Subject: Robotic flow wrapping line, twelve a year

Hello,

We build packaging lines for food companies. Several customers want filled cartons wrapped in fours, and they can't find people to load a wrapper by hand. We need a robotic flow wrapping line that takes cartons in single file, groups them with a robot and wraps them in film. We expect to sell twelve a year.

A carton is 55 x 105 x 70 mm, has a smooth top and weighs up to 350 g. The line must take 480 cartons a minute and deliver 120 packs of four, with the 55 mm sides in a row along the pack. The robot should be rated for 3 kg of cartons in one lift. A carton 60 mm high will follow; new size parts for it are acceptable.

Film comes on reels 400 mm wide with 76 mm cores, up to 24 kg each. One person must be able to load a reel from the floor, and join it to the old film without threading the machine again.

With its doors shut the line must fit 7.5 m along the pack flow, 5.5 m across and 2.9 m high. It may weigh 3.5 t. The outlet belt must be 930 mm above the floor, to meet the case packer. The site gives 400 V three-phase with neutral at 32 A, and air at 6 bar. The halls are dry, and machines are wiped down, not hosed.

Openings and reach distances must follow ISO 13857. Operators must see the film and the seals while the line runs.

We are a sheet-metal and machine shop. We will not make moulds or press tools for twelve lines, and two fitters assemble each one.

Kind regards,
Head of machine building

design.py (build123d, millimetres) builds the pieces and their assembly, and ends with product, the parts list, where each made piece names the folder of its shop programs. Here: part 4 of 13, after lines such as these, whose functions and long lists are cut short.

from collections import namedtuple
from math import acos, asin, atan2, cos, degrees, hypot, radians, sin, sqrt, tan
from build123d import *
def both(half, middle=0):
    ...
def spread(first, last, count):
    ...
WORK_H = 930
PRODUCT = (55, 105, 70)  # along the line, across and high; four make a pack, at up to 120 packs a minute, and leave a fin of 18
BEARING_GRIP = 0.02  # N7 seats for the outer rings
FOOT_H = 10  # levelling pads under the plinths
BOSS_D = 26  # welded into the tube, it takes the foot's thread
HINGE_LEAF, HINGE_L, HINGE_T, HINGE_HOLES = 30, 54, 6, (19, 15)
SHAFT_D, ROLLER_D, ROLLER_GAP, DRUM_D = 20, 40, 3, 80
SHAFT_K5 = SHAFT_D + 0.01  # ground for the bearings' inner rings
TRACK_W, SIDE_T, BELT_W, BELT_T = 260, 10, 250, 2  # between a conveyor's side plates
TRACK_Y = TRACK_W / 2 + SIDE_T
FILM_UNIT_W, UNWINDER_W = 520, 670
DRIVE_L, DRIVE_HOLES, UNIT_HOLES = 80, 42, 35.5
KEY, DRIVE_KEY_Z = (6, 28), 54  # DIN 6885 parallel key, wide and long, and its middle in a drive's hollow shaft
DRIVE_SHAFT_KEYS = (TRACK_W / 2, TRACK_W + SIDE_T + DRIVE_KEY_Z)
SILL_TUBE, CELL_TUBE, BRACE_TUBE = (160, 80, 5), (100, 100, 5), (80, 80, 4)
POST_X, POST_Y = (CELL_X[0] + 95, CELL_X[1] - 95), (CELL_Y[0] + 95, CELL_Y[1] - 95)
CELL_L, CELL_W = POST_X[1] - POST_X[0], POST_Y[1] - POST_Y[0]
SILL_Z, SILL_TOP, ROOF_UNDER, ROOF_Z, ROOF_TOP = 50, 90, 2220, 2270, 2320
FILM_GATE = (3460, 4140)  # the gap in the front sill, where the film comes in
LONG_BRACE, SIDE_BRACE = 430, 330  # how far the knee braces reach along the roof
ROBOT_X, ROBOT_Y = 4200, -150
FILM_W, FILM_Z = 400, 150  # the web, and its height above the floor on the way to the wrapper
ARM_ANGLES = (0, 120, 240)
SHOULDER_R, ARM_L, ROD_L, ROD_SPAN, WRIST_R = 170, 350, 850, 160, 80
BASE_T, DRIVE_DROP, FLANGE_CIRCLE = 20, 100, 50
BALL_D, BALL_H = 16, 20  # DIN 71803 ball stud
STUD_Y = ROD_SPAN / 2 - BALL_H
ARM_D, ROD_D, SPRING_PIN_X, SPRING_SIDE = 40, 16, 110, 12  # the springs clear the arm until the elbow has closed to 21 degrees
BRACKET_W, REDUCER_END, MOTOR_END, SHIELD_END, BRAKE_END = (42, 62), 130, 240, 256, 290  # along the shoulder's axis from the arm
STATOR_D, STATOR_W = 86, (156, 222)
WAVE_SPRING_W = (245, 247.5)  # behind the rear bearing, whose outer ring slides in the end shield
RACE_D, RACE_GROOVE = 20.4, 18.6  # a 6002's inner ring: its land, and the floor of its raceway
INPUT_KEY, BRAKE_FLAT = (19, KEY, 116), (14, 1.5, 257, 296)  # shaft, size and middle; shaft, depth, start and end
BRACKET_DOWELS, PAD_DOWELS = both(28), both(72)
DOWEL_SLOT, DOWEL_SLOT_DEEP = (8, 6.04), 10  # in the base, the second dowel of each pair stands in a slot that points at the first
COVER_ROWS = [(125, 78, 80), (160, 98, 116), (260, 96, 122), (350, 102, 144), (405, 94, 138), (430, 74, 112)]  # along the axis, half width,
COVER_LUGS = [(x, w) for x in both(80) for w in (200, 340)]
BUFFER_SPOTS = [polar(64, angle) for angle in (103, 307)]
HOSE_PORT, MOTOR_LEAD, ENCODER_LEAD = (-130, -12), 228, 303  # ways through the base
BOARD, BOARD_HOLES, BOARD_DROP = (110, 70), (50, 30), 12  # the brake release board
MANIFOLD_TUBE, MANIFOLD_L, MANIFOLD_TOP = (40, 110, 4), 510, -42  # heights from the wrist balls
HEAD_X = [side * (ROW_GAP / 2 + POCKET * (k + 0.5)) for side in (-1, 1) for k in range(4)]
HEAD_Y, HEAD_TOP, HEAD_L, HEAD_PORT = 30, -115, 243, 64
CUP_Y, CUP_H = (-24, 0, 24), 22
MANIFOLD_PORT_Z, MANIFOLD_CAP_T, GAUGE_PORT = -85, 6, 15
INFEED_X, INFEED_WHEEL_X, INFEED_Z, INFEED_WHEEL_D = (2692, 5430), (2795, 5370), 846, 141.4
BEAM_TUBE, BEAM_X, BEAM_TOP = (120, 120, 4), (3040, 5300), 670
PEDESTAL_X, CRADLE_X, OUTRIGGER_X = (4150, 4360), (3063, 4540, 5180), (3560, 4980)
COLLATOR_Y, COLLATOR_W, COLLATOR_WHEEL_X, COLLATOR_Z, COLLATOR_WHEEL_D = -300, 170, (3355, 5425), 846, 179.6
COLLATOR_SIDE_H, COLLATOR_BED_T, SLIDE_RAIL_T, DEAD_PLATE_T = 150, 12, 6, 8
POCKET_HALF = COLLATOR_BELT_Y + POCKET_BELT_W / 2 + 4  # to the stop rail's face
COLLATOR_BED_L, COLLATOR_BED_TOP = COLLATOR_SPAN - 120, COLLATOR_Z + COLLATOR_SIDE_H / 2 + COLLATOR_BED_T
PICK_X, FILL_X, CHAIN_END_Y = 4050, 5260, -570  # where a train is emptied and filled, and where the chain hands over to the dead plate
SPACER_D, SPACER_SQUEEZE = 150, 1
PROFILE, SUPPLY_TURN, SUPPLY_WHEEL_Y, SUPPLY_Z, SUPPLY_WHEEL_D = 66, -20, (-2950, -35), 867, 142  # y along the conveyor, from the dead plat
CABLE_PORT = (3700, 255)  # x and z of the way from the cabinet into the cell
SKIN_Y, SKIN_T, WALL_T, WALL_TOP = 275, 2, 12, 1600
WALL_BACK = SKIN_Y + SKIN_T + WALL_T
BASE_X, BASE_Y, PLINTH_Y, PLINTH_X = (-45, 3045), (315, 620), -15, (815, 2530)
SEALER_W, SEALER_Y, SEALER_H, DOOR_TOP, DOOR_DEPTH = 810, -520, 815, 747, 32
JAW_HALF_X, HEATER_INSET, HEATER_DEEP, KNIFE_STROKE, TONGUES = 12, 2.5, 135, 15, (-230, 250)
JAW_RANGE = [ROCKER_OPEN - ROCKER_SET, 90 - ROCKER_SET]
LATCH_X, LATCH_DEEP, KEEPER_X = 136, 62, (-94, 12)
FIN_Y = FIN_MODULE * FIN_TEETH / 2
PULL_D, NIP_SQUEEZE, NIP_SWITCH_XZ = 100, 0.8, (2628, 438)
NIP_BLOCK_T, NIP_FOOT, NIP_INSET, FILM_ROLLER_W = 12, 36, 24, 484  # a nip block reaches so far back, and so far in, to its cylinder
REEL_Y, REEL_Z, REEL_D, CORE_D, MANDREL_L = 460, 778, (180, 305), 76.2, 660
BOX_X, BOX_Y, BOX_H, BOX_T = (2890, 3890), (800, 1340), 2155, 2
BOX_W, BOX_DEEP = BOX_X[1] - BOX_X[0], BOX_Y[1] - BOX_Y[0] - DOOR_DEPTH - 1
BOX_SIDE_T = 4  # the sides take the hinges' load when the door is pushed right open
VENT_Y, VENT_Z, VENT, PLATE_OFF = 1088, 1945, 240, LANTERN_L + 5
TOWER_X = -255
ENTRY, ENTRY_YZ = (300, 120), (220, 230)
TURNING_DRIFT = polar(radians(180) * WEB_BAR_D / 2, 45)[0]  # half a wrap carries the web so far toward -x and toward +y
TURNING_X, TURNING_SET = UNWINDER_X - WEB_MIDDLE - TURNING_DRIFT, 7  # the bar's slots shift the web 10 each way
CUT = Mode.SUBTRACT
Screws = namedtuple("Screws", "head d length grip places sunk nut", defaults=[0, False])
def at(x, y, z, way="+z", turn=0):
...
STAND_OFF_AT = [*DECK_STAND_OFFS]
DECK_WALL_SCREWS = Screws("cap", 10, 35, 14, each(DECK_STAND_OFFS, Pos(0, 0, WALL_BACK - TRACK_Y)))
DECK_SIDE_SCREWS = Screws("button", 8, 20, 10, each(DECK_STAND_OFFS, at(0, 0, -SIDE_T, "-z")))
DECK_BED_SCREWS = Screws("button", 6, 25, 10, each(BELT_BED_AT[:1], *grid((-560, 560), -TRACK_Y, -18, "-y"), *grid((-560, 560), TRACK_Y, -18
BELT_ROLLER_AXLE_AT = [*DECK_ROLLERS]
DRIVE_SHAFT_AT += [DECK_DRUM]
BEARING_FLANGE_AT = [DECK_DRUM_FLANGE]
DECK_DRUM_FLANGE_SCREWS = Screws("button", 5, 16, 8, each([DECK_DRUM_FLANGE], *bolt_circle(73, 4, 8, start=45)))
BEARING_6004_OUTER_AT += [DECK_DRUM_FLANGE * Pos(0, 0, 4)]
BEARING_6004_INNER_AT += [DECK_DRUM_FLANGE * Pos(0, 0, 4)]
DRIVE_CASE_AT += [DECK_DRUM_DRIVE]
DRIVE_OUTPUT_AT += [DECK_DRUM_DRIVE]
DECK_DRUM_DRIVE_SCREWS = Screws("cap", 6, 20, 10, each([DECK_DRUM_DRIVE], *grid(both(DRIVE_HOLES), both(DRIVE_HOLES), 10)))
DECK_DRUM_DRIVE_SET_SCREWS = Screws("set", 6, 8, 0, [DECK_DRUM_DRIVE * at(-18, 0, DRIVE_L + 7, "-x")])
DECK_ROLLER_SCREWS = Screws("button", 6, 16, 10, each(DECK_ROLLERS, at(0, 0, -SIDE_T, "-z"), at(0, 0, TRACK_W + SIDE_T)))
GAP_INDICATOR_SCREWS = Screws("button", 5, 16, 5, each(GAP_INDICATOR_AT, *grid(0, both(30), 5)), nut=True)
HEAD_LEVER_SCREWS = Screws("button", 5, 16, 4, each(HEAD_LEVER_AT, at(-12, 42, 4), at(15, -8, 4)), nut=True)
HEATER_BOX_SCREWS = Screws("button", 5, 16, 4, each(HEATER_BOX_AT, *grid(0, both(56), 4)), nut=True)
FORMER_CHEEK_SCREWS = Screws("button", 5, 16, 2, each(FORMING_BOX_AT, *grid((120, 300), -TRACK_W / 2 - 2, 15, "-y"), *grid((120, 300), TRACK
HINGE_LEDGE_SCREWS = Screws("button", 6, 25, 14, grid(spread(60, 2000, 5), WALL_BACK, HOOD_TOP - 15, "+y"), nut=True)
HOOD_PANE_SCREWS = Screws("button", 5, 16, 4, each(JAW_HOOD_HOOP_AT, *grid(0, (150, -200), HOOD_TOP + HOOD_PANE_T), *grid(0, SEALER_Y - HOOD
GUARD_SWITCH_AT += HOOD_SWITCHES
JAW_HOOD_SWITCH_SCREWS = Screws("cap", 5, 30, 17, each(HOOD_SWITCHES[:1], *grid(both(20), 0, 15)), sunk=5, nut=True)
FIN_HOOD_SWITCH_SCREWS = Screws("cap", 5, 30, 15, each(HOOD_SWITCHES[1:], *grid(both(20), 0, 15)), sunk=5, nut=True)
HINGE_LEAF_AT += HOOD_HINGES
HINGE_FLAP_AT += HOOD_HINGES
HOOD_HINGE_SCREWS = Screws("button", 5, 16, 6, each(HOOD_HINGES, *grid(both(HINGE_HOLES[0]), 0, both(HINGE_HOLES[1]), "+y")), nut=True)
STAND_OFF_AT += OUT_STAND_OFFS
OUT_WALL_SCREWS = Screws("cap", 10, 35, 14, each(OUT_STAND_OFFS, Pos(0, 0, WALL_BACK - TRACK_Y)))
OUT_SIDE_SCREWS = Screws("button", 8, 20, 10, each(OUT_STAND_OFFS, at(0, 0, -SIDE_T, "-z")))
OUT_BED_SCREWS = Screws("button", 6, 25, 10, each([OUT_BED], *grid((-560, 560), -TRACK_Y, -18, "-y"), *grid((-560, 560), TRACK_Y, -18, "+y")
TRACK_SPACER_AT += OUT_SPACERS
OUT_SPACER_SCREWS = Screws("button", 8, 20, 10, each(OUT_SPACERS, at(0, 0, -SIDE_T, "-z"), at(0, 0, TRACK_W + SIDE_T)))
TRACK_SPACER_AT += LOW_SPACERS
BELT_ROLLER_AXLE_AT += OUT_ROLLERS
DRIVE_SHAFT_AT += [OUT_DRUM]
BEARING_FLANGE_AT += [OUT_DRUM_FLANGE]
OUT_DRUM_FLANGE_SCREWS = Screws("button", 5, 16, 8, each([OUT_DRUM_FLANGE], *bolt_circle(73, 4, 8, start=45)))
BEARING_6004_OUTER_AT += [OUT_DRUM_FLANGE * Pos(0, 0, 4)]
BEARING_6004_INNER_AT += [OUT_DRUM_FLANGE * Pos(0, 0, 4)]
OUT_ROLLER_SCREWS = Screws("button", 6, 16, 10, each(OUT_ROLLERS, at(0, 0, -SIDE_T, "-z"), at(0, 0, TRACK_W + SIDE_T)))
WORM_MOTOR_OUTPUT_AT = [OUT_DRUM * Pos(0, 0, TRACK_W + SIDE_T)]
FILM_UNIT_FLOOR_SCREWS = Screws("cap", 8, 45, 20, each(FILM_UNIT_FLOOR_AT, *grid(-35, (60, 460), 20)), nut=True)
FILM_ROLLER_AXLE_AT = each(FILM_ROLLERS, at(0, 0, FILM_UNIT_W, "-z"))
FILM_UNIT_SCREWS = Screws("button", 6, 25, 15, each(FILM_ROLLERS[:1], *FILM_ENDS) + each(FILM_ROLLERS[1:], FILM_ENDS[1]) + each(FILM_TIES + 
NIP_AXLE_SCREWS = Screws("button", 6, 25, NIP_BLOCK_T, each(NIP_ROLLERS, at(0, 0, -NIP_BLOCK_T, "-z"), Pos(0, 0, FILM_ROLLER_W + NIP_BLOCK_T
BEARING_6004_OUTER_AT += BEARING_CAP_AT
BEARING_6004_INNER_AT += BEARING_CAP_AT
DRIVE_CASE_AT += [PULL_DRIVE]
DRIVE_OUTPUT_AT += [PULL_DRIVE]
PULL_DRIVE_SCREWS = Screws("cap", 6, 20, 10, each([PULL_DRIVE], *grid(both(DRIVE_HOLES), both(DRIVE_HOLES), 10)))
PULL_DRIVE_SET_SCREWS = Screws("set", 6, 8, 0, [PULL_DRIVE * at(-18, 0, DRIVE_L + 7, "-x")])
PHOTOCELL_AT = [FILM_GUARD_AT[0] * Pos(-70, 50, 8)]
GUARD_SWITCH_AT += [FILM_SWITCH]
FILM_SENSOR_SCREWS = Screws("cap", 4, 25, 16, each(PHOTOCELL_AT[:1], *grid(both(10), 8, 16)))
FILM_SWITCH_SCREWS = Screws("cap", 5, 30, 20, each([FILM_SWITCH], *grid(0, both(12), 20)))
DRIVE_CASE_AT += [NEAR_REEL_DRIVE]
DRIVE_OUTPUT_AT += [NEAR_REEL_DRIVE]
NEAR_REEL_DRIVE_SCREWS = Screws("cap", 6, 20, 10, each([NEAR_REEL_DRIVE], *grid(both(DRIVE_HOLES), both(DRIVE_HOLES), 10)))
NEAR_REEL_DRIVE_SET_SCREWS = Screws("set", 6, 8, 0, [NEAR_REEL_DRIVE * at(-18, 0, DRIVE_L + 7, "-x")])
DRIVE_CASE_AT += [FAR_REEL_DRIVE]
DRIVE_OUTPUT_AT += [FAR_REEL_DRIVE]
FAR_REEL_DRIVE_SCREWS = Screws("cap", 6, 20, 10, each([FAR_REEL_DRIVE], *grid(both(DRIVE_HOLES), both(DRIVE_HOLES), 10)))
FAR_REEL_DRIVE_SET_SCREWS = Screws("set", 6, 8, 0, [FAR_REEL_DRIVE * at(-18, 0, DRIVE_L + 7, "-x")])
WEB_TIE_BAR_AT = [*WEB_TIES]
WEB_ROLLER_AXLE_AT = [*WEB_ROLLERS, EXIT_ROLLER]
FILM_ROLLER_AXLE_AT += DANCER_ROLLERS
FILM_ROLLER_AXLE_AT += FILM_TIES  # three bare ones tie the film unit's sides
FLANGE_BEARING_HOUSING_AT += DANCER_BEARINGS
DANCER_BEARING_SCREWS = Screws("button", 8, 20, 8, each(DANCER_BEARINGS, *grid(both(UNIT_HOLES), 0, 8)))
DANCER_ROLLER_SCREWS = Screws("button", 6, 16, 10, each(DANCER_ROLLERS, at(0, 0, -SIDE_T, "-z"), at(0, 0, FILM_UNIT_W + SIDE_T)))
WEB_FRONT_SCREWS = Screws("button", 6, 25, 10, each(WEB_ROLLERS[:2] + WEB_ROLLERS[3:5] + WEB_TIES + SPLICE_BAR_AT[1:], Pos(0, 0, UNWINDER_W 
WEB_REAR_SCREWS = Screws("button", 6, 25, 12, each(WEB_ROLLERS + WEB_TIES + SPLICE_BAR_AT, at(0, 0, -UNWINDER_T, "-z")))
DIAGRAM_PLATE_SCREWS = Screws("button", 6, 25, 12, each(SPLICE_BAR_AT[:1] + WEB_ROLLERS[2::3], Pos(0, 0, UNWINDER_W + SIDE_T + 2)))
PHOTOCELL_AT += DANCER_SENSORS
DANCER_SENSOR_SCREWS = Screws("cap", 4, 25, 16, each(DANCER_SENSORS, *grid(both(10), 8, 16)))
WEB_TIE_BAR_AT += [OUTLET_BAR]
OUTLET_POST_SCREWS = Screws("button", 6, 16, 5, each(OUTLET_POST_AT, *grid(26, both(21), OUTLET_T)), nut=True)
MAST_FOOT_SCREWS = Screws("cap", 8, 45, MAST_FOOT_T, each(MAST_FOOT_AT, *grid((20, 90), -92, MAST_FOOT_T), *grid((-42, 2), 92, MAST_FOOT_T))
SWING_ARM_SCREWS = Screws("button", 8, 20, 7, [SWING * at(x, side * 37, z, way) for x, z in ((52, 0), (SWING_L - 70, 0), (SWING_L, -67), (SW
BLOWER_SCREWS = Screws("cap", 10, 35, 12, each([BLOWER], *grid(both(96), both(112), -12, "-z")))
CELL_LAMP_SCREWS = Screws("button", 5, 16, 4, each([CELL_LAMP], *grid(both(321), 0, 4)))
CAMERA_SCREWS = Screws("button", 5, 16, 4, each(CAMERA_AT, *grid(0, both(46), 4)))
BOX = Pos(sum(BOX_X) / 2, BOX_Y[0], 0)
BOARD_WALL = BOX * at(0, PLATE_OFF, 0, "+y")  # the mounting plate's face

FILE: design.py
SWITCH_CABINET_SIDE_AT = each([BOX], *grid(both((BOX_W - BOX_SIDE_T) / 2), 0, 0))
CABLE_ENTRY_AT = each([BOX], *sides(BOX_W / 2, *ENTRY_YZ)) + [at(CABLE_PORT[0], BOX_Y[0] + BOX_T, CABLE_PORT[1], "+y")]
PLATE_SPACERS = each([BOARD_WALL], *grid(both(450), (460, 2080), 0))
LANTERN_PILLAR_AT += each(PLATE_SPACERS, Pos(0, 0, BOX_T - PLATE_OFF))
MOUNTING_PLATE_AT = [BOARD_WALL]
MOUNTING_PLATE_SCREWS = Screws("button", 6, 16, 3, PLATE_SPACERS)
PLATE_SPACER_SCREWS = Screws("button", 6, 16, BOX_T, each(PLATE_SPACERS, at(0, 0, -PLATE_OFF, "-z")))
SERVO_DRIVE_AT = each([BOARD_WALL], *grid(spread(-405, 405, 11), 1350, 0))
MOTION_CONTROLLER_AT = [BOARD_WALL * Pos(-245, 1780, 0)]
SAFETY_CONTROLLER_AT = [BOARD_WALL * Pos(0, 1780, 0)]
POWER_SUPPLY_AT = [BOARD_WALL * Pos(180, 1780, 0)]
CONTACTOR_AT = each([BOARD_WALL], *grid((-60, 0), 900, 0))
HEATER_RELAYS_AT = [BOARD_WALL * Pos(-280, 900, 0)]
MAIN_SWITCH_AT = [BOARD_WALL * Pos(284, 900, 0)]
ISOLATOR_HANDLE_AT = each(MAIN_SWITCH_AT, Pos(0, 0, BOX_Y[1] - BOX_Y[0] - PLATE_OFF))
ISOLATOR_SCREWS = Screws("button", 5, 16, 6, each(ISOLATOR_HANDLE_AT, *[Pos(v, v, 6) for v in both(24)]), sunk=8, nut=True)
VALVE_TERMINAL_AT = [BOARD_WALL * Pos(-260, 620, 0)]
MODULE_SCREWS = Screws("button", 5, 16, 3, each(SERVO_DRIVE_AT, *grid(0, both(150), 3)) + each(MOTION_CONTROLLER_AT + SAFETY_CONTROLLER_AT + POWER_SUPPLY_AT + CONTACTOR_AT + HEATER_RELAYS_AT + MAIN_SWITCH_AT + VALVE_TERMINAL_AT, *grid(0, both(80), 3)), nut=True)
FILTER_FAN_AT = [at(x, VENT_Y, VENT_Z, way) for x, way in zip(BOX_X, ("-x", "+x"))]
SIGNAL_TOWER_AT = [BOX * Pos(TOWER_X, PLATE_OFF + 15, BOX_H)]
TOWER_LENS_AT = each(SIGNAL_TOWER_AT, *grid(0, 0, (100, 146, 192)))
SIGNAL_TOWER_SCREWS = Screws("button", 4, 10, 2, each(SIGNAL_TOWER_AT, *grid(both(23), 0, -BOX_T, "-z")))
SWITCH_CABINET_DOOR_AT = [at(sum(BOX_X) / 2, BOX_Y[1], BOX_H / 2 + 5, "+y")]
DOOR_LATCH_AT += [SWITCH_CABINET_DOOR_AT[0] * Pos(BOX_W / 2 - BOX_SIDE_T + KEEPER_X[0], 0, 0)]
LATCH_BARREL_AT = [*DOOR_LATCH_AT]
LATCH_KEEPER_AT = [latch * Pos(0, 0, 3 - LATCH_DEEP) * Rot(0, flip, 0) for latch, flip in zip(DOOR_LATCH_AT, (0, 180))]
BOX_HINGES = grid(BOX_X[1] + HINGE_T, BOX_Y[1] - DOOR_DEPTH - 1.5, (400, 1700), "-z", -90)
HINGE_LEAF_AT += BOX_HINGES
HINGE_FLAP_AT += BOX_HINGES
BOX_HINGE_SCREWS = Screws("button", 5, 16, 6, each(BOX_HINGES, *grid(both(HINGE_HOLES[0]), 0, both(HINGE_HOLES[1]), "+y")), nut=True)

# The film's way under the cell: a bar at 45 degrees turns it toward the wrapper
TURNING_BAR = at(TURNING_X + TURNING_DRIFT / 2, -TURNING_DRIFT / 2, SILL_TOP, turn=45)
TURNING_CRADLE_AT = [TURNING_BAR]
WEB_TIE_BAR_AT += [TURNING_BAR * at(0, -UNWINDER_W / 2, FILM_Z + 12 - SILL_TOP, "+y")]
TURNING_BAR_SCREWS = Screws("button", 6, 16, 5, each(WEB_TIE_BAR_AT[-1:], at(0, 0, -5, "-z"), Pos(0, 0, UNWINDER_W + 5)))
TURNING_CRADLE_SCREWS = Screws("button", 8, 20, 5, each([at(TURNING_X, 0, SILL_TOP, turn=45)], *grid(0, both(70), 5)), nut=True)
FORMER_WEB_AT = [at(0, 0, 0, "-y")]

# Earthing screws: mounting plate, cabinet door, wrapper, cell and supply conveyor
EARTHS = [BOARD_WALL * Pos(340, 730, 0), at(BOX_X[1] - BOX_T, BOX_Y[1] - 20, 560, "-x"), at(2790, WALL_BACK, 260, "+y"), at(PEDESTAL_X[0] + 105, 45, SILL_TOP + 10), INNER_LEG * Pos(0, 65, 10)]
CABINET_EARTH_SCREWS = Screws("button", 5, 16, 0, EARTHS[:2], nut=True)
EARTH_SCREWS = Screws("button", 4, 10, 0, EARTHS[2:])

# Leads
PORT_X, PORT_Y = ROBOT_X + HOSE_PORT[0], ROBOT_Y + HOSE_PORT[1]
AXES, LOGIC, SAFETY, HEAT, AIR = SERVO_DRIVE_AT, MOTION_CONTROLLER_AT[0], SAFETY_CONTROLLER_AT[0], HEATER_RELAYS_AT[0], VALVE_TERMINAL_AT[0]
FEED_RADII = {"infeed": -INFEED_WHEEL_D / 2, "collator": COLLATOR_WHEEL_D / 2, "collator tail": COLLATOR_WHEEL_D / 2, "supply": SUPPLY_WHEEL_D / 2, "spacing 1": SPACER_D / 2, "spacing 2": -SPACER_D / 2, "deck belt": -DRUM_D / 2, "discharge": -DRUM_D / 2.4, "film pull": -PULL_D / 2, "far reel": -REEL_D[1] / 2, "fin 1": -FIN_Y, "fin 2": -FIN_Y, "fin 3": -FIN_Y}
PICK_Y, PICK_Z, PICK_LIFT = COLLATOR_Y + POCKET_HALF - PRODUCT[1] / 2, WORK_H + PRODUCT[2], COLLATOR_BED_TOP + SLIDE_RAIL_T - WORK_H
CUP_WAY = [(PICK_X, PICK_Y, 90, 0), (PICK_X, PICK_Y, PICK_LIFT, 0), (PICK_X, PICK_Y, 90, 0), (4200, PICK_Y / 2, 115, 30), (4370, 0, 95, 0), (4340, 0, 0, 0), (4260, 0, 90, 0)]  # x, y, lift and turn: one pick fills two pockets
ROBOT_CYCLE = [(*shoulder_turns(x, y, PICK_Z + lift), turn) for x, y, lift, turn in CUP_WAY] + [(0, 0, 0, 0)]
JAW_CYCLE = [(360 * pack + crank, JAW_RANGE[shut], KNIFE_STROKE * cut) for pack in (0, 1) for crank, shut, cut in ((120, 1, 0), (180, 1, 1), (270, 0, 0), (360, 0, 0))]
STEPPED = ("shoulder 1", "shoulder 2", "shoulder 3", "tool turn", "jaw travel", "jaw closing", "knife")
NIPS = ("fin 1 nip", "fin 2 nip", "fin 3 nip", "pull nip")
VACUUM_WAYS = [(spot(SUCTION_CUP_AT[0], z=CUP_H - 4), spot(HOSE_NIPPLE_AT[0], z=15), 2.8), (spot(HOSE_NIPPLE_AT[-1], z=15), spot(HOSE_SPIGOT_AT[0], z=28), 6.5)]  # through a head, and the manifold; 0.2 bar below the room

# The collator's idlers turn on the shafts
BEARING_6004_OUTER_AT += IDLER_BEARINGS
BEARING_6004_INNER_AT += IDLER_BEARINGS

# Keys: one in each drive's hollow shaft, one in each driven wheel
SHAFT_KEY_AT = each(DRIVE_OUTPUT_AT + WORM_MOTOR_OUTPUT_AT, Pos(0, 0, DRIVE_KEY_Z)) + each(DRIVE_SHAFT_AT[:2], Pos(0, 0, DRIVE_SHAFT_KEYS[0])) + COLLATOR_WHEEL_AT[1:] + CHAIN_WHEEL_AT + each(DRIVES, Pos(-0.5, 0, INPUT_KEY[2]))

# Rivet nuts
RIVET_NUT_M5_AT = under(SUCTION_HEAD_SCREWS, INFEED_GUIDE_SCREWS, INFEED_LID_SCREWS, JAW_SHROUD_SCREWS, DOOR_SWITCH_SCREWS, CABINET_LEAF_SCREWS, CABINET_FLAP_SCREWS,
                        GAP_INDICATOR_SCREWS, HEAD_LEVER_SCREWS, HEATER_BOX_SCREWS, FORMER_CHEEK_SCREWS, HOOD_PANE_SCREWS, JAW_HOOD_SWITCH_SCREWS, FIN_HOOD_SWITCH_SCREWS,
                        HOOD_HINGE_SCREWS, ISOLATOR_SCREWS, MODULE_SCREWS, BOX_HINGE_SCREWS, CABINET_EARTH_SCREWS)

RIVET_NUT_M6_AT = under(MANIFOLD_SCREWS, ENCODER_BOX_SCREWS, TERMINAL_BOX_SCREWS, LEG_FOOT_SCREWS, LEG_PLATE_SCREWS, CHEEK_SCREWS, SUPPLY_GUIDE_SCREWS, INNER_LEG_SCREWS,
                        LEG_HEAD_SCREWS, PLINTH_COVER_SCREWS, ROOF_SHEET_SCREWS, REAR_PANEL_SCREWS, CABINET_FRONT_SCREWS, CABINET_BAND_SCREWS, DECK_BED_SCREWS,
                        HINGE_LEDGE_SCREWS, OUT_BED_SCREWS, OUTLET_POST_SCREWS)
RIVET_NUT_M8_AT = under(PEDESTAL_SCREWS, CRADLE_SCREWS, COLLATOR_CRADLE_SCREWS, SIDE_GUARD_SCREWS, GUARD_HEAD_SCREWS, FILM_UNIT_FLOOR_SCREWS, MAST_FOOT_SCREWS,
                        SWING_ARM_SCREWS, TURNING_CRADLE_SCREWS)


# ---------------------------------------------------------------- The line: x = 0 at the sealer cabinet's left wall, y = 0 on the product's centre line; products travel toward -x


def make_levelling_foot(d=60, thread=16):
    # a flat 24 spanner turns it from the side, under the plinth; it screws out by up to 14
    with BuildPart() as p:
        turned((0, -30), (thread, -30), (thread, FOOT_H - 4), (d - 20, FOOT_H - 4), (d, FOOT_H - 2), (d, FOOT_H), (0, FOOT_H))
        with BuildSketch():
            RegularPolygon(12, 6, major_radius=False)
        extrude(amount=FOOT_H - 4)
    return p.part


def make_hinge_leaf():
    with BuildPart() as p:
        block(-HINGE_LEAF, -6.5, -HINGE_T, 0, *both(HINGE_L / 2))
        for side in (-1, 1):
            block(-7, 0, -HINGE_T, 0, side * 12, side * HINGE_L / 2)
            rod("z", side * 12, side * HINGE_L / 2, 2 * HINGE_T - 1)
        rod("z", -12, 12, 6)
        clearance_holes(p.part, HINGE_LEAF_AT, CELL_HINGE_SCREWS, CABINET_LEAF_SCREWS, HOOD_HINGE_SCREWS, BOX_HINGE_SCREWS)
    return p.part


def make_hinge_flap():
    with BuildPart() as p:
        block(6.5, HINGE_LEAF, -HINGE_T, 0, *both(HINGE_L / 2))
        block(0, 7, -HINGE_T, 0, *both(11.9))
        rod("z", *both(11.9), 2 * HINGE_T - 1)
        bore("z", *both(12), 6.1)
        clearance_holes(p.part, HINGE_FLAP_AT, CELL_HINGE_SCREWS, CABINET_FLAP_SCREWS, HOOD_HINGE_SCREWS, BOX_HINGE_SCREWS)
    return p.part


def make_bearing_6001_outer(outside=28, width=8):
    with BuildPart() as p:
        sleeve(17.2, outside, 0, width)
    return p.part


def make_bearing_6001_inner(inside=12, width=8):
    with BuildPart() as p:
        sleeve(inside, 17.1, 0, width)
    return p.part


def make_bearing_6002_outer(outside=32, width=9):
    # with its balls, which hold it endwise in the inner ring's raceway
    with BuildPart() as p:
        inside = RACE_D + 0.1
        turned((inside, 0), (outside, 0), (outside, width), (inside, width), (inside, width / 2 + 2), (RACE_GROOVE + 0.1, width / 2), (inside, width / 2 - 2))
    return p.part


def make_bearing_6002_inner(inside=15, width=9):
    with BuildPart() as p:
        turned((inside, 0), (RACE_D, 0), (RACE_D, width / 2 - 2), (RACE_GROOVE, width / 2), (RACE_D, width / 2 + 2), (RACE_D, width), (inside, width))
    return p.part


def make_bearing_6004_outer(outside=42, width=12):
    with BuildPart() as p:
        sleeve(27.1, outside, 0, width)
    return p.part


def make_bearing_6004_inner(inside=20, width=12):
    with BuildPart() as p:
        sleeve(inside, 27, 0, width)
    return p.part


def make_bearing_6207_outer(outside=72, width=17):
    with BuildPart() as p:
        sleeve(47.1, outside, 0, width)
    return p.part


def make_bearing_6207_inner(inside=35, width=17):
    with BuildPart() as p:
        turned((inside, 0, 1.1), (47, 0), (47, width), (inside, width, 1.1))
    return p.part


def make_drive_case():
    with BuildPart() as p:
        angle_drive(100, 84, DRIVE_L, 80, 200, 30.2)
        clearance_holes(p.part, DRIVE_CASE_AT, INFEED_DRIVE_SCREWS, COLLATOR_DRIVE_SCREWS, TAIL_DRIVE_SCREWS, SUPPLY_DRIVE_SCREWS, DECK_DRUM_DRIVE_SCREWS, PULL_DRIVE_SCREWS, NEAR_REEL_DRIVE_SCREWS, FAR_REEL_DRIVE_SCREWS)
    return p.part


def make_drive_output():
    with BuildPart() as p:
        hollow_output(SHAFT_D, DRIVE_L)
        keyway(SHAFT_D, KEY, 0, DRIVE_L + 14)
        tapped_holes(p.part, DRIVE_OUTPUT_AT, INFEED_DRIVE_SET_SCREWS, COLLATOR_DRIVE_SET_SCREWS, SUPPLY_DRIVE_SET_SCREWS, DECK_DRUM_DRIVE_SET_SCREWS, PULL_DRIVE_SET_SCREWS, NEAR_REEL_DRIVE_SET_SCREWS, FAR_REEL_DRIVE_SET_SCREWS)
    return p.part


def make_flange_bearing_housing():
    with BuildPart() as p:
        prism("z", 0, 8, (-48, -11, 8), (0, -30, 27), (48, -11, 8), (48, 11, 8), (0, 30, 27), (-48, 11, 8))
        turned((0, 8), (50, 8), (46, 24), (0, 24))
        bore("z", 0, 24, 30.2)
        pad("z", 0, 8, 16, 9.4, 4.6, (-UNIT_HOLES, 0), (UNIT_HOLES, 0), mode=CUT)  # the slots tension a belt
        clearance_holes(p.part, FLANGE_BEARING_HOUSING_AT, INFEED_BEARING_SCREWS, COLLATOR_BEARING_SCREWS, SUPPLY_BEARING_SCREWS, DANCER_BEARING_SCREWS)
    return p.part


def make_flange_bearing_insert():
    with BuildPart() as p:
        sleeve(SHAFT_D - 0.02, 30, 1, 30)
    return p.part


def make_bearing_flange(d=90):
    with BuildPart() as p:
        turned((36, 0), (d, 0), (d, 8), (56, 8), (56, 16), (43, 16), (42 - BEARING_GRIP, 15.5), (42 - BEARING_GRIP, 4), (36, 4))
        clearance_holes(p.part, BEARING_FLANGE_AT, DECK_DRUM_FLANGE_SCREWS, OUT_DRUM_FLANGE_SCREWS)
    return p.part


def make_drum_shell():
    with BuildPart() as p:
        turned((71, 3), (DRUM_D - 1, 3), (DRUM_D, 3.5), (DRUM_D, TRACK_W - 3.5), (DRUM_D - 1, TRACK_W - 3), (71, TRACK_W - 3), (70, TRACK_W - 3.5), (70, TRACK_W - 23), (68, TRACK_W - 23), (68, 23), (70, 23), (70, 3.5))
    return p.part


def make_drum_hub():
    with BuildPart() as p:
        turned((21, 0), (69, 0), (70.09, 0.5), (70.09, 19.5), (69, 20), (21, 20), (19.95, 19.5), (19.95, 0.5))
    return p.part


def make_drive_shaft():
    with BuildPart() as p:
        stepped(-SIDE_T - 30, (SHAFT_K5, TRACK_W + SIDE_T + DRIVE_L + 14))
        key(SHAFT_D, KEY, *DRIVE_SHAFT_KEYS, mode=CUT)
    return p.part


def make_shaft_key():
    with BuildPart() as p:
        key(SHAFT_D, KEY, 0)
    return p.part


def make_track_spacer():
    with BuildPart() as p:
        stepped(0, (25, TRACK_W))
        tapped_holes(p.part, TRACK_SPACER_AT, INFEED_SPACER_SCREWS, OUT_SPACER_SCREWS)
    return p.part


def make_stand_off():
    with BuildPart() as p:
        stepped(0, (30, SKIN_Y - TRACK_Y))
        tapped_holes(p.part, STAND_OFF_AT, DECK_WALL_SCREWS, DECK_SIDE_SCREWS, OUT_WALL_SCREWS, OUT_SIDE_SCREWS)
    return p.part


def make_handwheel(d=84):
    # two clamp the film unit's tracking rollers in their slots, one draws the spacing slide;
    with BuildPart() as p:
        turned((0, -25), (6, -25), (6, 0), (26, 0), (26, 26), (d, 30), (d, 48, 7), (d - 24, 48), (d - 30, 42), (22, 42), (22, 47), (0, 47))
    return p.part


def make_stop_button():
    with BuildPart() as p:
        turned((0, -45), (22, -45), (22, 3), (30, 3), (30, 16), (40, 18), (40, 30, 6), (0, 32))
    return p.part


def make_stop_collar():
    with BuildPart() as p:
        sleeve(22.5, 60, 0, 3)
    return p.part


def make_amber_button():
    with BuildPart() as p:
        push_button()
    return p.part


def make_button_nut():
    with BuildPart() as p:
        sleeve(22, 29, -6, 0)
    return p.part


def make_cam_lock():
    with BuildPart() as p:
        turned((0, -16), (22, -16), (22, 0), (30, 0), (27, 5), (16, 5), (16, 1), (8, 1), (8, 5), (0, 5))
    return p.part


def make_guard_switch():
    with BuildPart() as p:
        pad("z", 0, 20, 60, 40, 3)
        clearance_holes(p.part, GUARD_SWITCH_AT, CELL_SWITCH_SCREWS, DOOR_SWITCH_SCREWS, JAW_HOOD_SWITCH_SCREWS, FIN_HOOD_SWITCH_SCREWS, FILM_SWITCH_SCREWS)
    return p.part


def make_guard_magnet():
    with BuildPart() as p:
        pad("z", 0, 12, 60, 40, 3)
    return p.part


def make_photocell():
    with BuildPart() as p:
        pad("z", 0, 16, 34, 46, 3)
        rod("y", -26, 0, 12, (0, 8))
        clearance_holes(p.part, PHOTOCELL_AT, FILM_SENSOR_SCREWS, DANCER_SENSOR_SCREWS)
    return p.part


def make_belt_roller_axle():
    with BuildPart() as p:
        roller_axle(TRACK_W)
        tapped_holes(p.part, BELT_ROLLER_AXLE_AT, DECK_ROLLER_SCREWS, OUT_ROLLER_SCREWS, NIP_AXLE_SCREWS)
    return p.part


def make_belt_roller():
    with BuildPart() as p:
        roller_tube(TRACK_W)
    return p.part


def make_film_roller_axle():
    with BuildPart() as p:
        roller_axle(FILM_ROLLER_W, FILM_UNIT_W)
        tapped_holes(p.part, FILM_ROLLER_AXLE_AT, FILM_UNIT_SCREWS, DANCER_ROLLER_SCREWS)
    return p.part


def make_film_roller():
    with BuildPart() as p:
        roller_tube(FILM_ROLLER_W)
    return p.part


def make_web_roller_axle():
    with BuildPart() as p:
        roller_axle(UNWINDER_W)
        tapped_holes(p.part, WEB_ROLLER_AXLE_AT, WEB_FRONT_SCREWS, WEB_REAR_SCREWS, DIAGRAM_PLATE_SCREWS)
    return p.part


def make_web_roller():
    with BuildPart() as p:
        roller_tube(UNWINDER_W)
    return p.part


# ---------------------------------------------------------------- Robot cell


def make_side_sill():
    with BuildPart() as p:
        box_tube(*SILL_TUBE, CELL_W, -45, 45)
        bore("y", *both(SILL_TUBE[1] / 2), BOSS_D, (0, 150), (0, CELL_W - 150))
    return p.part


def make_sill_boss():
    with BuildPart() as p:
        stepped(0, (BOSS_D - 0.1, SILL_TUBE[1]))
        tapped(16, 36, at(0, 0, 0, "-z"))
    return p.part


def make_rear_sill():
    with BuildPart() as p:
        box_tube(*SILL_TUBE, CELL_L, -45, 45)
    return p.part


def make_short_front_sill():
    with BuildPart() as p:
        box_tube(*SILL_TUBE, FILM_GATE[0] - POST_X[0], 0, 45)
    return p.part


def make_long_front_sill():
    with BuildPart() as p:
        box_tube(*SILL_TUBE, POST_X[1] - FILM_GATE[1], -45, 0)
    return p.part


def make_sleeper():
    # carries the infeed's pedestal and the turning bar
    with BuildPart() as p:
        box_tube(*SILL_TUBE, CELL_L - SILL_TUBE[0])
        tapped_holes(p.part, SLEEPER_AT, PEDESTAL_SCREWS, TURNING_CRADLE_SCREWS)
    return p.part


def make_cell_post():
    with BuildPart() as p:
        box_tube(*CELL_TUBE, ROOF_UNDER - SILL_TOP)
        tapped_holes(p.part, CELL_POST_AT, SIDE_GUARD_SCREWS)
    return p.part


def make_long_roof_rail():
    with BuildPart() as p:
        box_tube(*CELL_TUBE, CELL_L, -45, 45)
        tapped_holes(p.part, LONG_ROOF_RAIL_AT, GUARD_HEAD_SCREWS, MAST_FOOT_SCREWS, CAMERA_SCREWS)
    return p.part


def make_side_roof_rail():
    with BuildPart() as p:
        box_tube(*CELL_TUBE, CELL_W, -45, 45)
        tapped_holes(p.part, SIDE_ROOF_RAIL_AT, GUARD_HEAD_SCREWS, MAST_FOOT_SCREWS, CELL_LAMP_SCREWS)
    return p.part


def make_long_knee_brace():
    with BuildPart() as p:
        box_tube(*BRACE_TUBE, LONG_BRACE / sin(radians(45)), -45, 45)
    return p.part


def make_side_knee_brace():
    with BuildPart() as p:
        box_tube(*BRACE_TUBE, SIDE_BRACE / sin(radians(30)), -60, 30)
    return p.part


def make_post_gusset(reach=110, high=480):
    with BuildPart() as p:
        prism("y", -4, 4, (0, 0), (reach, 0), (reach, 15), (12, high), (0, high))
    return p.part


def make_roof_beam():
    with BuildPart() as p:
        box_tube(*SILL_TUBE, CELL_W - CELL_TUBE[0])
    return p.part


def make_robot_pad():
    with BuildPart() as p:
        pad("z", 0, 20, 110, 170, 10)
        bore("z", 0, 20, 5.98, *[(0, y) for y in PAD_DOWELS])
        tapped_holes(p.part, ROBOT_PAD_AT, ROBOT_BASE_SCREWS)
    return p.part


def make_blower_pad():
    with BuildPart() as p:
        pad("z", 0, 12, 260, 300, 10)
        clearance_holes(p.part, BLOWER_PAD_AT, BLOWER_SCREWS)
    return p.part


# ---------------------------------------------------------------- Delta robot


def make_robot_base(slotted=True):
    # three lobes, one over each drive; the arms swing up between them
    with BuildPart() as p:
        lobe = [(150, -30, 20), (150, 34, 10), (285, 34, 15), (285, 440, 70), (55, 440, 70)]
        prism("z", 0, BASE_T, *[(*spot(Rot(0, 0, angle), x, y)[:2], r) for angle in ARM_ANGLES for x, y, r in [(150, -150, 20), *lobe[1:]]])
        bore("z", 0, BASE_T, 76, HOSE_PORT)
        bore("z", 0, BASE_T, 26, *[spot(Rot(0, 0, angle), SHOULDER_R, w)[:2] for angle in ARM_ANGLES for w in (MOTOR_LEAD, ENCODER_LEAD)])
        bore("z", 0, BASE_T, 6.02, *[spot(ROBOT_BASE_AT[0].inverse() * dowel)[:2] for dowel in BASE_DOWELS[::2]])
        if slotted:
            with BuildSketch(*DOWEL_SLOTS):
                SlotOverall(*DOWEL_SLOT)
            extrude(amount=-DOWEL_SLOT_DEEP, mode=CUT)
        tapped(3, 8, *grid(both(BOARD_HOLES[0]), both(BOARD_HOLES[1]), 0, "-z"))
        clearance_holes(p.part, ROBOT_BASE_AT, ROBOT_BASE_SCREWS, DRIVE_BRACKET_SCREWS, DRIVE_COVER_SCREWS)
        tapped_holes(p.part, ROBOT_BASE_AT, BOARD_COVER_SCREWS)
    return p.part


def make_drive_bracket(half=72, pilot=90):
    with BuildPart() as p:
        prism("z", *BRACKET_W, (-half, DRIVE_DROP), (-half, -half, 66), (half, -half, 66), (half, DRIVE_DROP))
        seat(at(0, 0, BRACKET_W[1]), pilot, 20, 1)
        bore("z", *BRACKET_W, 12, (-56, 46))  # takes the pin that sets zero
        bore("z", *BRACKET_W, 10, *BUFFER_SPOTS)
        bore("y", DRIVE_DROP - 8, DRIVE_DROP, 5.98, *[(x, sum(BRACKET_W) / 2) for x in BRACKET_DOWELS])
        clearance_holes(p.part, DRIVE_BRACKET_AT, REDUCER_SCREWS)
        tapped_holes(p.part, DRIVE_BRACKET_AT, DRIVE_BRACKET_SCREWS)
    return p.part


def make_reducer_case():
    with BuildPart() as p:
        turned((89.97, 44), (89.97, 62), (118, 62), (118, 74), (92, 74), (92, 116), (124, 116), (124, REDUCER_END), (60, REDUCER_END), (60, 126), (26, 126), (26, 125.1), (30.2, 125.1), (30.2, 95), (63.2, 95), (63.2, 44))
        tapped_holes(p.part, REDUCER_CASE_AT, REDUCER_SCREWS, MOTOR_HOUSING_SCREWS)
    return p.part

def make_reducer_output():
    # flange ISO 9409-1-50-7-M6, with a 31.5 pilot
    with BuildPart() as p:
        turned((0, 31), (31.5, 31), (31.5, 25), (62, 25), (63, 25.5), (63, 94.9), (0, 94.9))
        bore("z", 25, 33, 5.98, (FLANGE_CIRCLE / 2, 0))
        tapped_holes(p.part, REDUCER_OUTPUT_AT, ARM_HUB_SCREWS)
    return p.part


def make_reducer_input():
    with BuildPart() as p:
        turned((0, 95.1), (30, 95.1), (30, 125), (19.02, 125), (19.02, 99), (0, 99))
        keyway(*INPUT_KEY[:2], 99, 125)
    return p.part


def make_arm_buffer():
    with BuildPart() as p:
        turned((0, -18), (10, -18), (10, 0), (18, 0), (18, 10), (22, 10), (22, 28), (18, 28), (17, 29), (0, 29))
        with BuildSketch(Plane.XY.offset(29)):
            RegularPolygon(4, 6, major_radius=False)
        extrude(amount=-6, mode=CUT)
    return p.part


def make_motor_housing(outside=102, flange=124):
    with BuildPart() as p:
        turned((34, 127), (59, 127), (59.96, 127.5), (59.96, REDUCER_END), (flange, REDUCER_END), (flange, 140), (outside, 140), (outside, MOTOR_END), (STATOR_D + 1, MOTOR_END), (STATOR_D, MOTOR_END - 0.5),
               (STATOR_D, STATOR_W[0]), (80, STATOR_W[0]), (80, 146), (43, 146), (42 - BEARING_GRIP, 145.5), (42 - BEARING_GRIP, 134), (34, 134))
        bore("y", 0, outside, 14, (0, MOTOR_LEAD))  # way out for the motor's lead
        clearance_holes(p.part, MOTOR_HOUSING_AT, MOTOR_HOUSING_SCREWS)
        tapped_holes(p.part, MOTOR_HOUSING_AT, END_SHIELD_SCREWS)
    return p.part


def make_shoulder_stator():
    with BuildPart() as p:
        sleeve(50, STATOR_D - 0.04, *STATOR_W)
    return p.part


def make_rotor_shaft():
    with BuildPart() as p:
        stepped(100, (19, 132), (20, 146), (25, STATOR_W[1]), (30, 230), (19, 236), (15, 246), (14, 294), (10, 304))
        key(*INPUT_KEY, mode=CUT)
        flat(*BRAKE_FLAT, mode=CUT)
    return p.part


def make_shoulder_rotor():
    with BuildPart() as p:
        sleeve(25.04, 48.6, *STATOR_W)
    return p.part


def make_end_shield(outside=102):
    with BuildPart() as p:
        turned((33, 236), (STATOR_D - 1, 236), (STATOR_D - 0.04, 236.5), (STATOR_D - 0.04, MOTOR_END), (outside, MOTOR_END), (outside, SHIELD_END), (26, SHIELD_END), (26, WAVE_SPRING_W[1]), (32.02, WAVE_SPRING_W[1]), (32.02, 236.5))
        clearance_holes(p.part, END_SHIELD_AT, END_SHIELD_SCREWS)
        tapped_holes(p.part, END_SHIELD_AT, BRAKE_SCREWS)
    return p.part


def make_wave_spring():
    with BuildPart() as p:
        sleeve(27, 31.6, *WAVE_SPRING_W)
    return p.part


def make_brake_body():
    # with its own steel friction plate
    with BuildPart() as p:
        turned((20, SHIELD_END), (80, SHIELD_END), (80, BRAKE_END), (20, BRAKE_END), (20, 268), (58, 268), (58, 259), (20, 259))
        clearance_holes(p.part, BRAKE_BODY_AT, BRAKE_SCREWS)
        tapped_holes(p.part, BRAKE_BODY_AT, ENCODER_SCREWS)
    return p.part


def make_brake_disc():
    # floats on the shaft's flat, between armature and friction plate
    with BuildPart() as p:
        sleeve(14.05, 56, 259.2, 267.8)
        flat(BRAKE_FLAT[0] + 0.05, BRAKE_FLAT[1], 259.2, 267.8)
    return p.part


def make_encoder_body():
    with BuildPart() as p:
        turned((30.4, BRAKE_END), (58, BRAKE_END), (58, 294), (42, 294), (42, 312), (0, 312), (0, 306), (30.4, 306))
        clearance_holes(p.part, ENCODER_BODY_AT, ENCODER_SCREWS)
    return p.part


def make_encoder_disc():
    with BuildPart() as p:
        sleeve(9.97, 30, 294, 303)
    return p.part


def make_drive_cover(wall=3):
    with BuildPart() as p:
        for inset, mode in ((0, Mode.ADD), (wall, CUT)):
            for k, (w, half, deep) in enumerate(COVER_ROWS):
                with BuildSketch(Plane.XY.offset(w + inset * ((k == 0) - (k == len(COVER_ROWS) - 1)))):
                    with Locations((0, (200 - deep) / 2)):
                        RectangleRounded(2 * (half - 1.3 * inset), 200 + deep - 2.6 * inset, 0.7 * half - inset)
            loft(mode=mode)
        block(-150, 150, DRIVE_DROP, 250, 0, 500, mode=CUT)
        pad("z", 120, 135, 128, 300, 63, (0, 86), mode=CUT)
        for x, w in COVER_LUGS:
            block(x * 0.88, x * (1.21 if w < 300 else 1.24), DRIVE_DROP - 14, DRIVE_DROP, w - 10, w + 10)
        bore("y", DRIVE_DROP - 14, DRIVE_DROP, 6, *COVER_LUGS)
    return p.part


def make_cover_insert():
    with BuildPart() as p:
        sleeve(5, 6, -8, 0)
    return p.part


def make_arm_hub(disc=76, boss=50):
    with BuildPart() as p:
        rod("z", 13, 25, disc)
        block(0, 95, *both(boss / 2), 13, 25)
        fillet(p.edges().filter_by(Axis.Z).filter_by_position(Axis.X, 20, 35), 12)
        block(44, 95, *both(boss / 2), *both(boss / 2))
        rod("z", 25, 29, 31.46)
        bore("z", 13, 25, 6, (FLANGE_CIRCLE / 2, 0))
        seat(at(95, 0, 0, "+x"), ARM_D + 0.2, 40, 1)
        clearance_holes(p.part, ARM_HUB_AT, ARM_HUB_SCREWS)
    return p.part


def make_flange_dowel():
    with BuildPart() as p:
        rod("z", 0, 16, 6)
    return p.part


def make_arm_tube():
    with BuildPart() as p:
        sleeve(34, ARM_D, 55, ARM_L - 40)
    return p.part


def make_elbow_plug():
    with BuildPart() as p:
        turned((0, -70), (32, -70), (33.8, -69), (33.8, -40), (ARM_D, -40), (ARM_D, -25), (32, -16), (32, 18, 6), (0, 18))
        bore("y", -20, 20, 20)
    return p.part


def make_elbow_bar():
    # its shoulder centres it in the plug; hub, tube, plug and bar are bonded in a jig that holds it parallel to the shoulder's axis
    with BuildPart() as p:
        stepped(-STUD_Y, (19.97, 16), (24, STUD_Y))
        tapped(10, 18, at(0, 0, STUD_Y), at(0, 0, -STUD_Y, "-z"))
    return p.part


def make_ball_stud(neck=7):
    with BuildPart() as p:
        turned((0, -14), (10, -14), (10, 0), (14, 0), (14, 3), (neck, 7), (neck, BALL_H), (0, BALL_H))
        with Locations((0, 0, BALL_H)):
            Sphere(BALL_D / 2)
    return p.part


def make_board_spacer():
    with BuildPart() as p:
        turned((0, -6), (3, -6), (3, 0), (6, 0), (6, BOARD_DROP), (0, BOARD_DROP))
        tapped_holes(p.part, BOARD_SPACER_AT, BRAKE_BOARD_SCREWS)
    return p.part


def make_brake_board():
    # frees the three brakes from the drives' outputs, or from the button with the drives off
    with BuildPart() as p:
        pad("z", 0, 1.6, *BOARD, 0)
        bore("z", 0, 1.6, 3.2, *[(x, y) for x in both(BOARD_HOLES[0]) for y in both(BOARD_HOLES[1])])
    return p.part


def make_board_cover(wall=3, high=64):
    with BuildPart() as p:
        w, h = BOARD[0] + 14, BOARD[1] + 14
        pad("z", 0, high, w, h, 10)
        fillet(p.edges().group_by(Axis.Z)[-1], 5)
        pad("z", 0, 4, 20, h + 36, 6)
        pad("z", 0, high - wall, w - 2 * wall, h - 2 * wall, 7, mode=CUT)
        bore("z", 0, high, 22.5)
        pad("x", -w, w, 44, 16, 7, (0, 22), mode=CUT)
        pad("y", -h, h, 90, 16, 7, (0, 22), mode=CUT)
        clearance_holes(p.part, BOARD_COVER_AT, BOARD_COVER_SCREWS)
    return p.part


def make_platform(t=20):
    with BuildPart() as p:
        lug = [(WRIST_R - 18, -STUD_Y, 12), (WRIST_R + 11, -STUD_Y, 3), (WRIST_R + 11, STUD_Y, 3), (WRIST_R - 18, STUD_Y, 12)]
        prism("z", *both(t / 2), *[(*spot(Rot(0, 0, angle), x, y)[:2], r) for angle in ARM_ANGLES for x, y, r in lug])
        seat(at(0, 0, t / 2), 80, t, 1)
        tapped(10, 18, *WRIST_STUDS)
        tapped_holes(p.part, PLATFORM_AT, TURN_ACTUATOR_SCREWS)
    return p.part


def make_turn_actuator_case():
    with BuildPart() as p:
        turned((74.2, 0), (79.96, 0), (79.96, 10), (104, 10), (104, 16), (76, 16), (76, 46, 4), (0, 46), (0, 5), (74.2, 5))
        clearance_holes(p.part, TURN_ACTUATOR_CASE_AT, TURN_ACTUATOR_SCREWS)
    return p.part


def make_turn_actuator_output():
    with BuildPart() as p:
        turned((0, -20), (20, -20), (20, -24), (74, -24), (74, 4.9), (0, 4.9))
        tapped_holes(p.part, TURN_ACTUATOR_OUTPUT_AT, TOOL_FLANGE_SCREWS)
    return p.part


def make_rod_socket(eye=28, shank=22):
    with BuildPart() as p:
        rod("z", 1, 15, eye)
        block(0, 72, *both(shank / 2), 1, 15)
        fillet(p.edges().filter_by(Axis.Z).filter_by_position(Axis.X, 5, 12), 8)
        block(38, 72, *both(shank / 2), -shank / 2, 1)
        seat(at(0, 0, 1, "-z"), 20, 10)
        seat(at(72, 0, 0, "+x"), ROD_D + 0.2, 30)
    return p.part


def make_forearm_rod():
    with BuildPart() as p:
        sleeve(13, ROD_D, 42, ROD_L - 42)
        bore("x", -10, 10, 4.1, (0, SPRING_PIN_X), (0, ROD_L - SPRING_PIN_X))
    return p.part


def make_ball_cup():
    with BuildPart() as p:
        turned((0, -2.5), (17, -2.5), (20.04, 1), (20.04, 10.5), (19, 11), (0, 11))
        Sphere(BALL_D / 2 + 0.05, mode=CUT)
    return p.part


def make_spring_pin():
    with BuildPart() as p:
        rod("z", *both(16), 4)
        for low, high in (both(0.75, z) for z in both(SPRING_SIDE)):
            turned((3, low), (4, low), (4, high), (3, high), mode=CUT)
    return p.part


def make_rod_spring(coil=14, eye=12, wire=1.8):
    with BuildPart() as p:
        centre = (ROD_SPAN + 4 - eye) / 2
        sleeve(coil - 2 * wire, coil, *both(centre - 12))
        for side in (-1, 1):
            block(eye / 2 - 0.2, eye / 2 + wire, *both(wire / 2), side * (centre - 14), side * centre)
            rod("y", *both(wire / 2), eye + 2.2 * wire, (0, side * centre))
            bore("y", *both(wire), eye, (0, side * centre))
    return p.part


# ---------------------------------------------------------------- Gripper


def make_tool_flange(d=120):
    with BuildPart() as p:
        turned((0, MANIFOLD_TOP), (d, MANIFOLD_TOP), (d, -32), (74, -32), (74, -24), (19.97, -24), (19.97, -21.5), (19, -21), (0, -21))
        clearance_holes(p.part, TOOL_FLANGE_AT, TOOL_FLANGE_SCREWS, MANIFOLD_SCREWS)
    return p.part


def make_manifold():
    with BuildPart() as p:
        box_tube(*MANIFOLD_TUBE, MANIFOLD_L)
        tapped(10, 5, *grid(-20, MANIFOLD_PORT_Z - MANIFOLD_TOP + 55, [MANIFOLD_L / 2 + x for x in HEAD_X], "-x"))
        bore("x", 0, 30, 25, (30, MANIFOLD_L / 2 - 72))
        tapped_holes(p.part, MANIFOLD_AT, MANIFOLD_SCREWS, SUCTION_HEAD_SCREWS)
    return p.part


def make_manifold_cap():
    with BuildPart() as p:
        pad("z", 0, MANIFOLD_CAP_T, *MANIFOLD_TUBE[:2], 8)
        bore("z", 0, MANIFOLD_CAP_T, 6, (0, GAUGE_PORT))
        tapped_holes(p.part, MANIFOLD_CAP_AT, VACUUM_SWITCH_SCREWS, BLANKING_SCREWS)
    return p.part


def make_hose_spigot():
    with BuildPart() as p:
        turned((20, -4), (24.9, -4), (24.9, 0), (32, 0), (32, 28), (29, 32), (20, 32))
    return p.part


def make_suction_head(stem=22, foot=72):
    # air is drawn from three cups through a cross bore and up the stem to the hose
    with BuildPart() as p:
        prism("x", *both(stem / 2), (-foot / 2, 0), (foot / 2, 0), (foot / 2, 22, 3), (10, 22, 8), (10, HEAD_L), (-10, HEAD_L), (-10, 22, 8), (-foot / 2, 22, 3))
        tapped(6, 7, *grid(0, CUP_Y[::2], 0, "-z"))
        rod("z", 0, 7, 6, mode=CUT)
        rod("y", -foot / 2, 7 - foot / 2, 6, (0, 11), mode=CUT)
        bore("z", 0, HEAD_PORT, 4.8)
        bore("y", -foot / 2, CUP_Y[2] + 4, 4.8, (0, 11))
        tapped(10, 10, at(0, -10, HEAD_PORT, "-y"))
        clearance_holes(p.part, SUCTION_HEAD_AT, SUCTION_HEAD_SCREWS)
    return p.part


def make_suction_cup():
    with BuildPart() as p:
        turned((3, -5), (6, -5), (6, 0), (12, 0), (12, 5), (20, 9), (12, 13), (22, CUP_H), (19, CUP_H), (3, 10))
    return p.part


def make_bore_plug():
    with BuildPart() as p:
        turned((0, -5), (6, -5), (6, 0), (13, 0), (13, 4), (0, 4))
    return p.part


def make_hose_nipple():
    with BuildPart() as p:
        turned((7, -7), (10, -7), (10, 0), (18, 0), (18, 6), (13, 6), (13, 18), (7, 18))
    return p.part


def make_vacuum_switch():
    with BuildPart() as p:
        pad("z", 0, 34, 36, 76, 3)
        clearance_holes(p.part, VACUUM_SWITCH_AT, VACUUM_SWITCH_SCREWS)
    return p.part


# ---------------------------------------------------------------- Infeed: a lugged belt on a beam and pedestal


def make_pedestal_foot():
    with BuildPart() as p:
        pad("z", 0, 10, 420, 140, 10)
        clearance_holes(p.part, PEDESTAL_FOOT_AT, PEDESTAL_SCREWS)
        tapped_holes(p.part, PEDESTAL_FOOT_AT, EARTH_SCREWS)
    return p.part


def make_pedestal_post():
    with BuildPart() as p:
        box_tube(*BEAM_TUBE, BEAM_TOP - 120 - SILL_TOP - 10)
        tapped_holes(p.part, PEDESTAL_POST_AT, TERMINAL_BOX_SCREWS)
    return p.part


def make_infeed_beam():
    with BuildPart() as p:
        box_tube(*BEAM_TUBE, BEAM_X[1] - BEAM_X[0])
        tapped_holes(p.part, INFEED_BEAM_AT, CRADLE_SCREWS, ENCODER_BOX_SCREWS)
    return p.part


def make_collator_outrigger():
    # three more carry the wrapper's plinth cover
    with BuildPart() as p:
        box_tube(60, 60, 4, BASE_Y[0] - PLINTH_Y - 8)
        tapped_holes(p.part, COLLATOR_OUTRIGGER_AT, COLLATOR_CRADLE_SCREWS, PLINTH_COVER_SCREWS)
    return p.part


def make_infeed_cradle(t=5, high=115):
    with BuildPart() as p:
        folded("x", *both(50), t, (-TRACK_Y - t, high), (-TRACK_Y - t, 0, 7), (TRACK_Y + t, 0, 7), (TRACK_Y + t, high))
        clearance_holes(p.part, INFEED_CRADLE_AT, CRADLE_SCREWS, INFEED_SIDE_SCREWS)
    return p.part
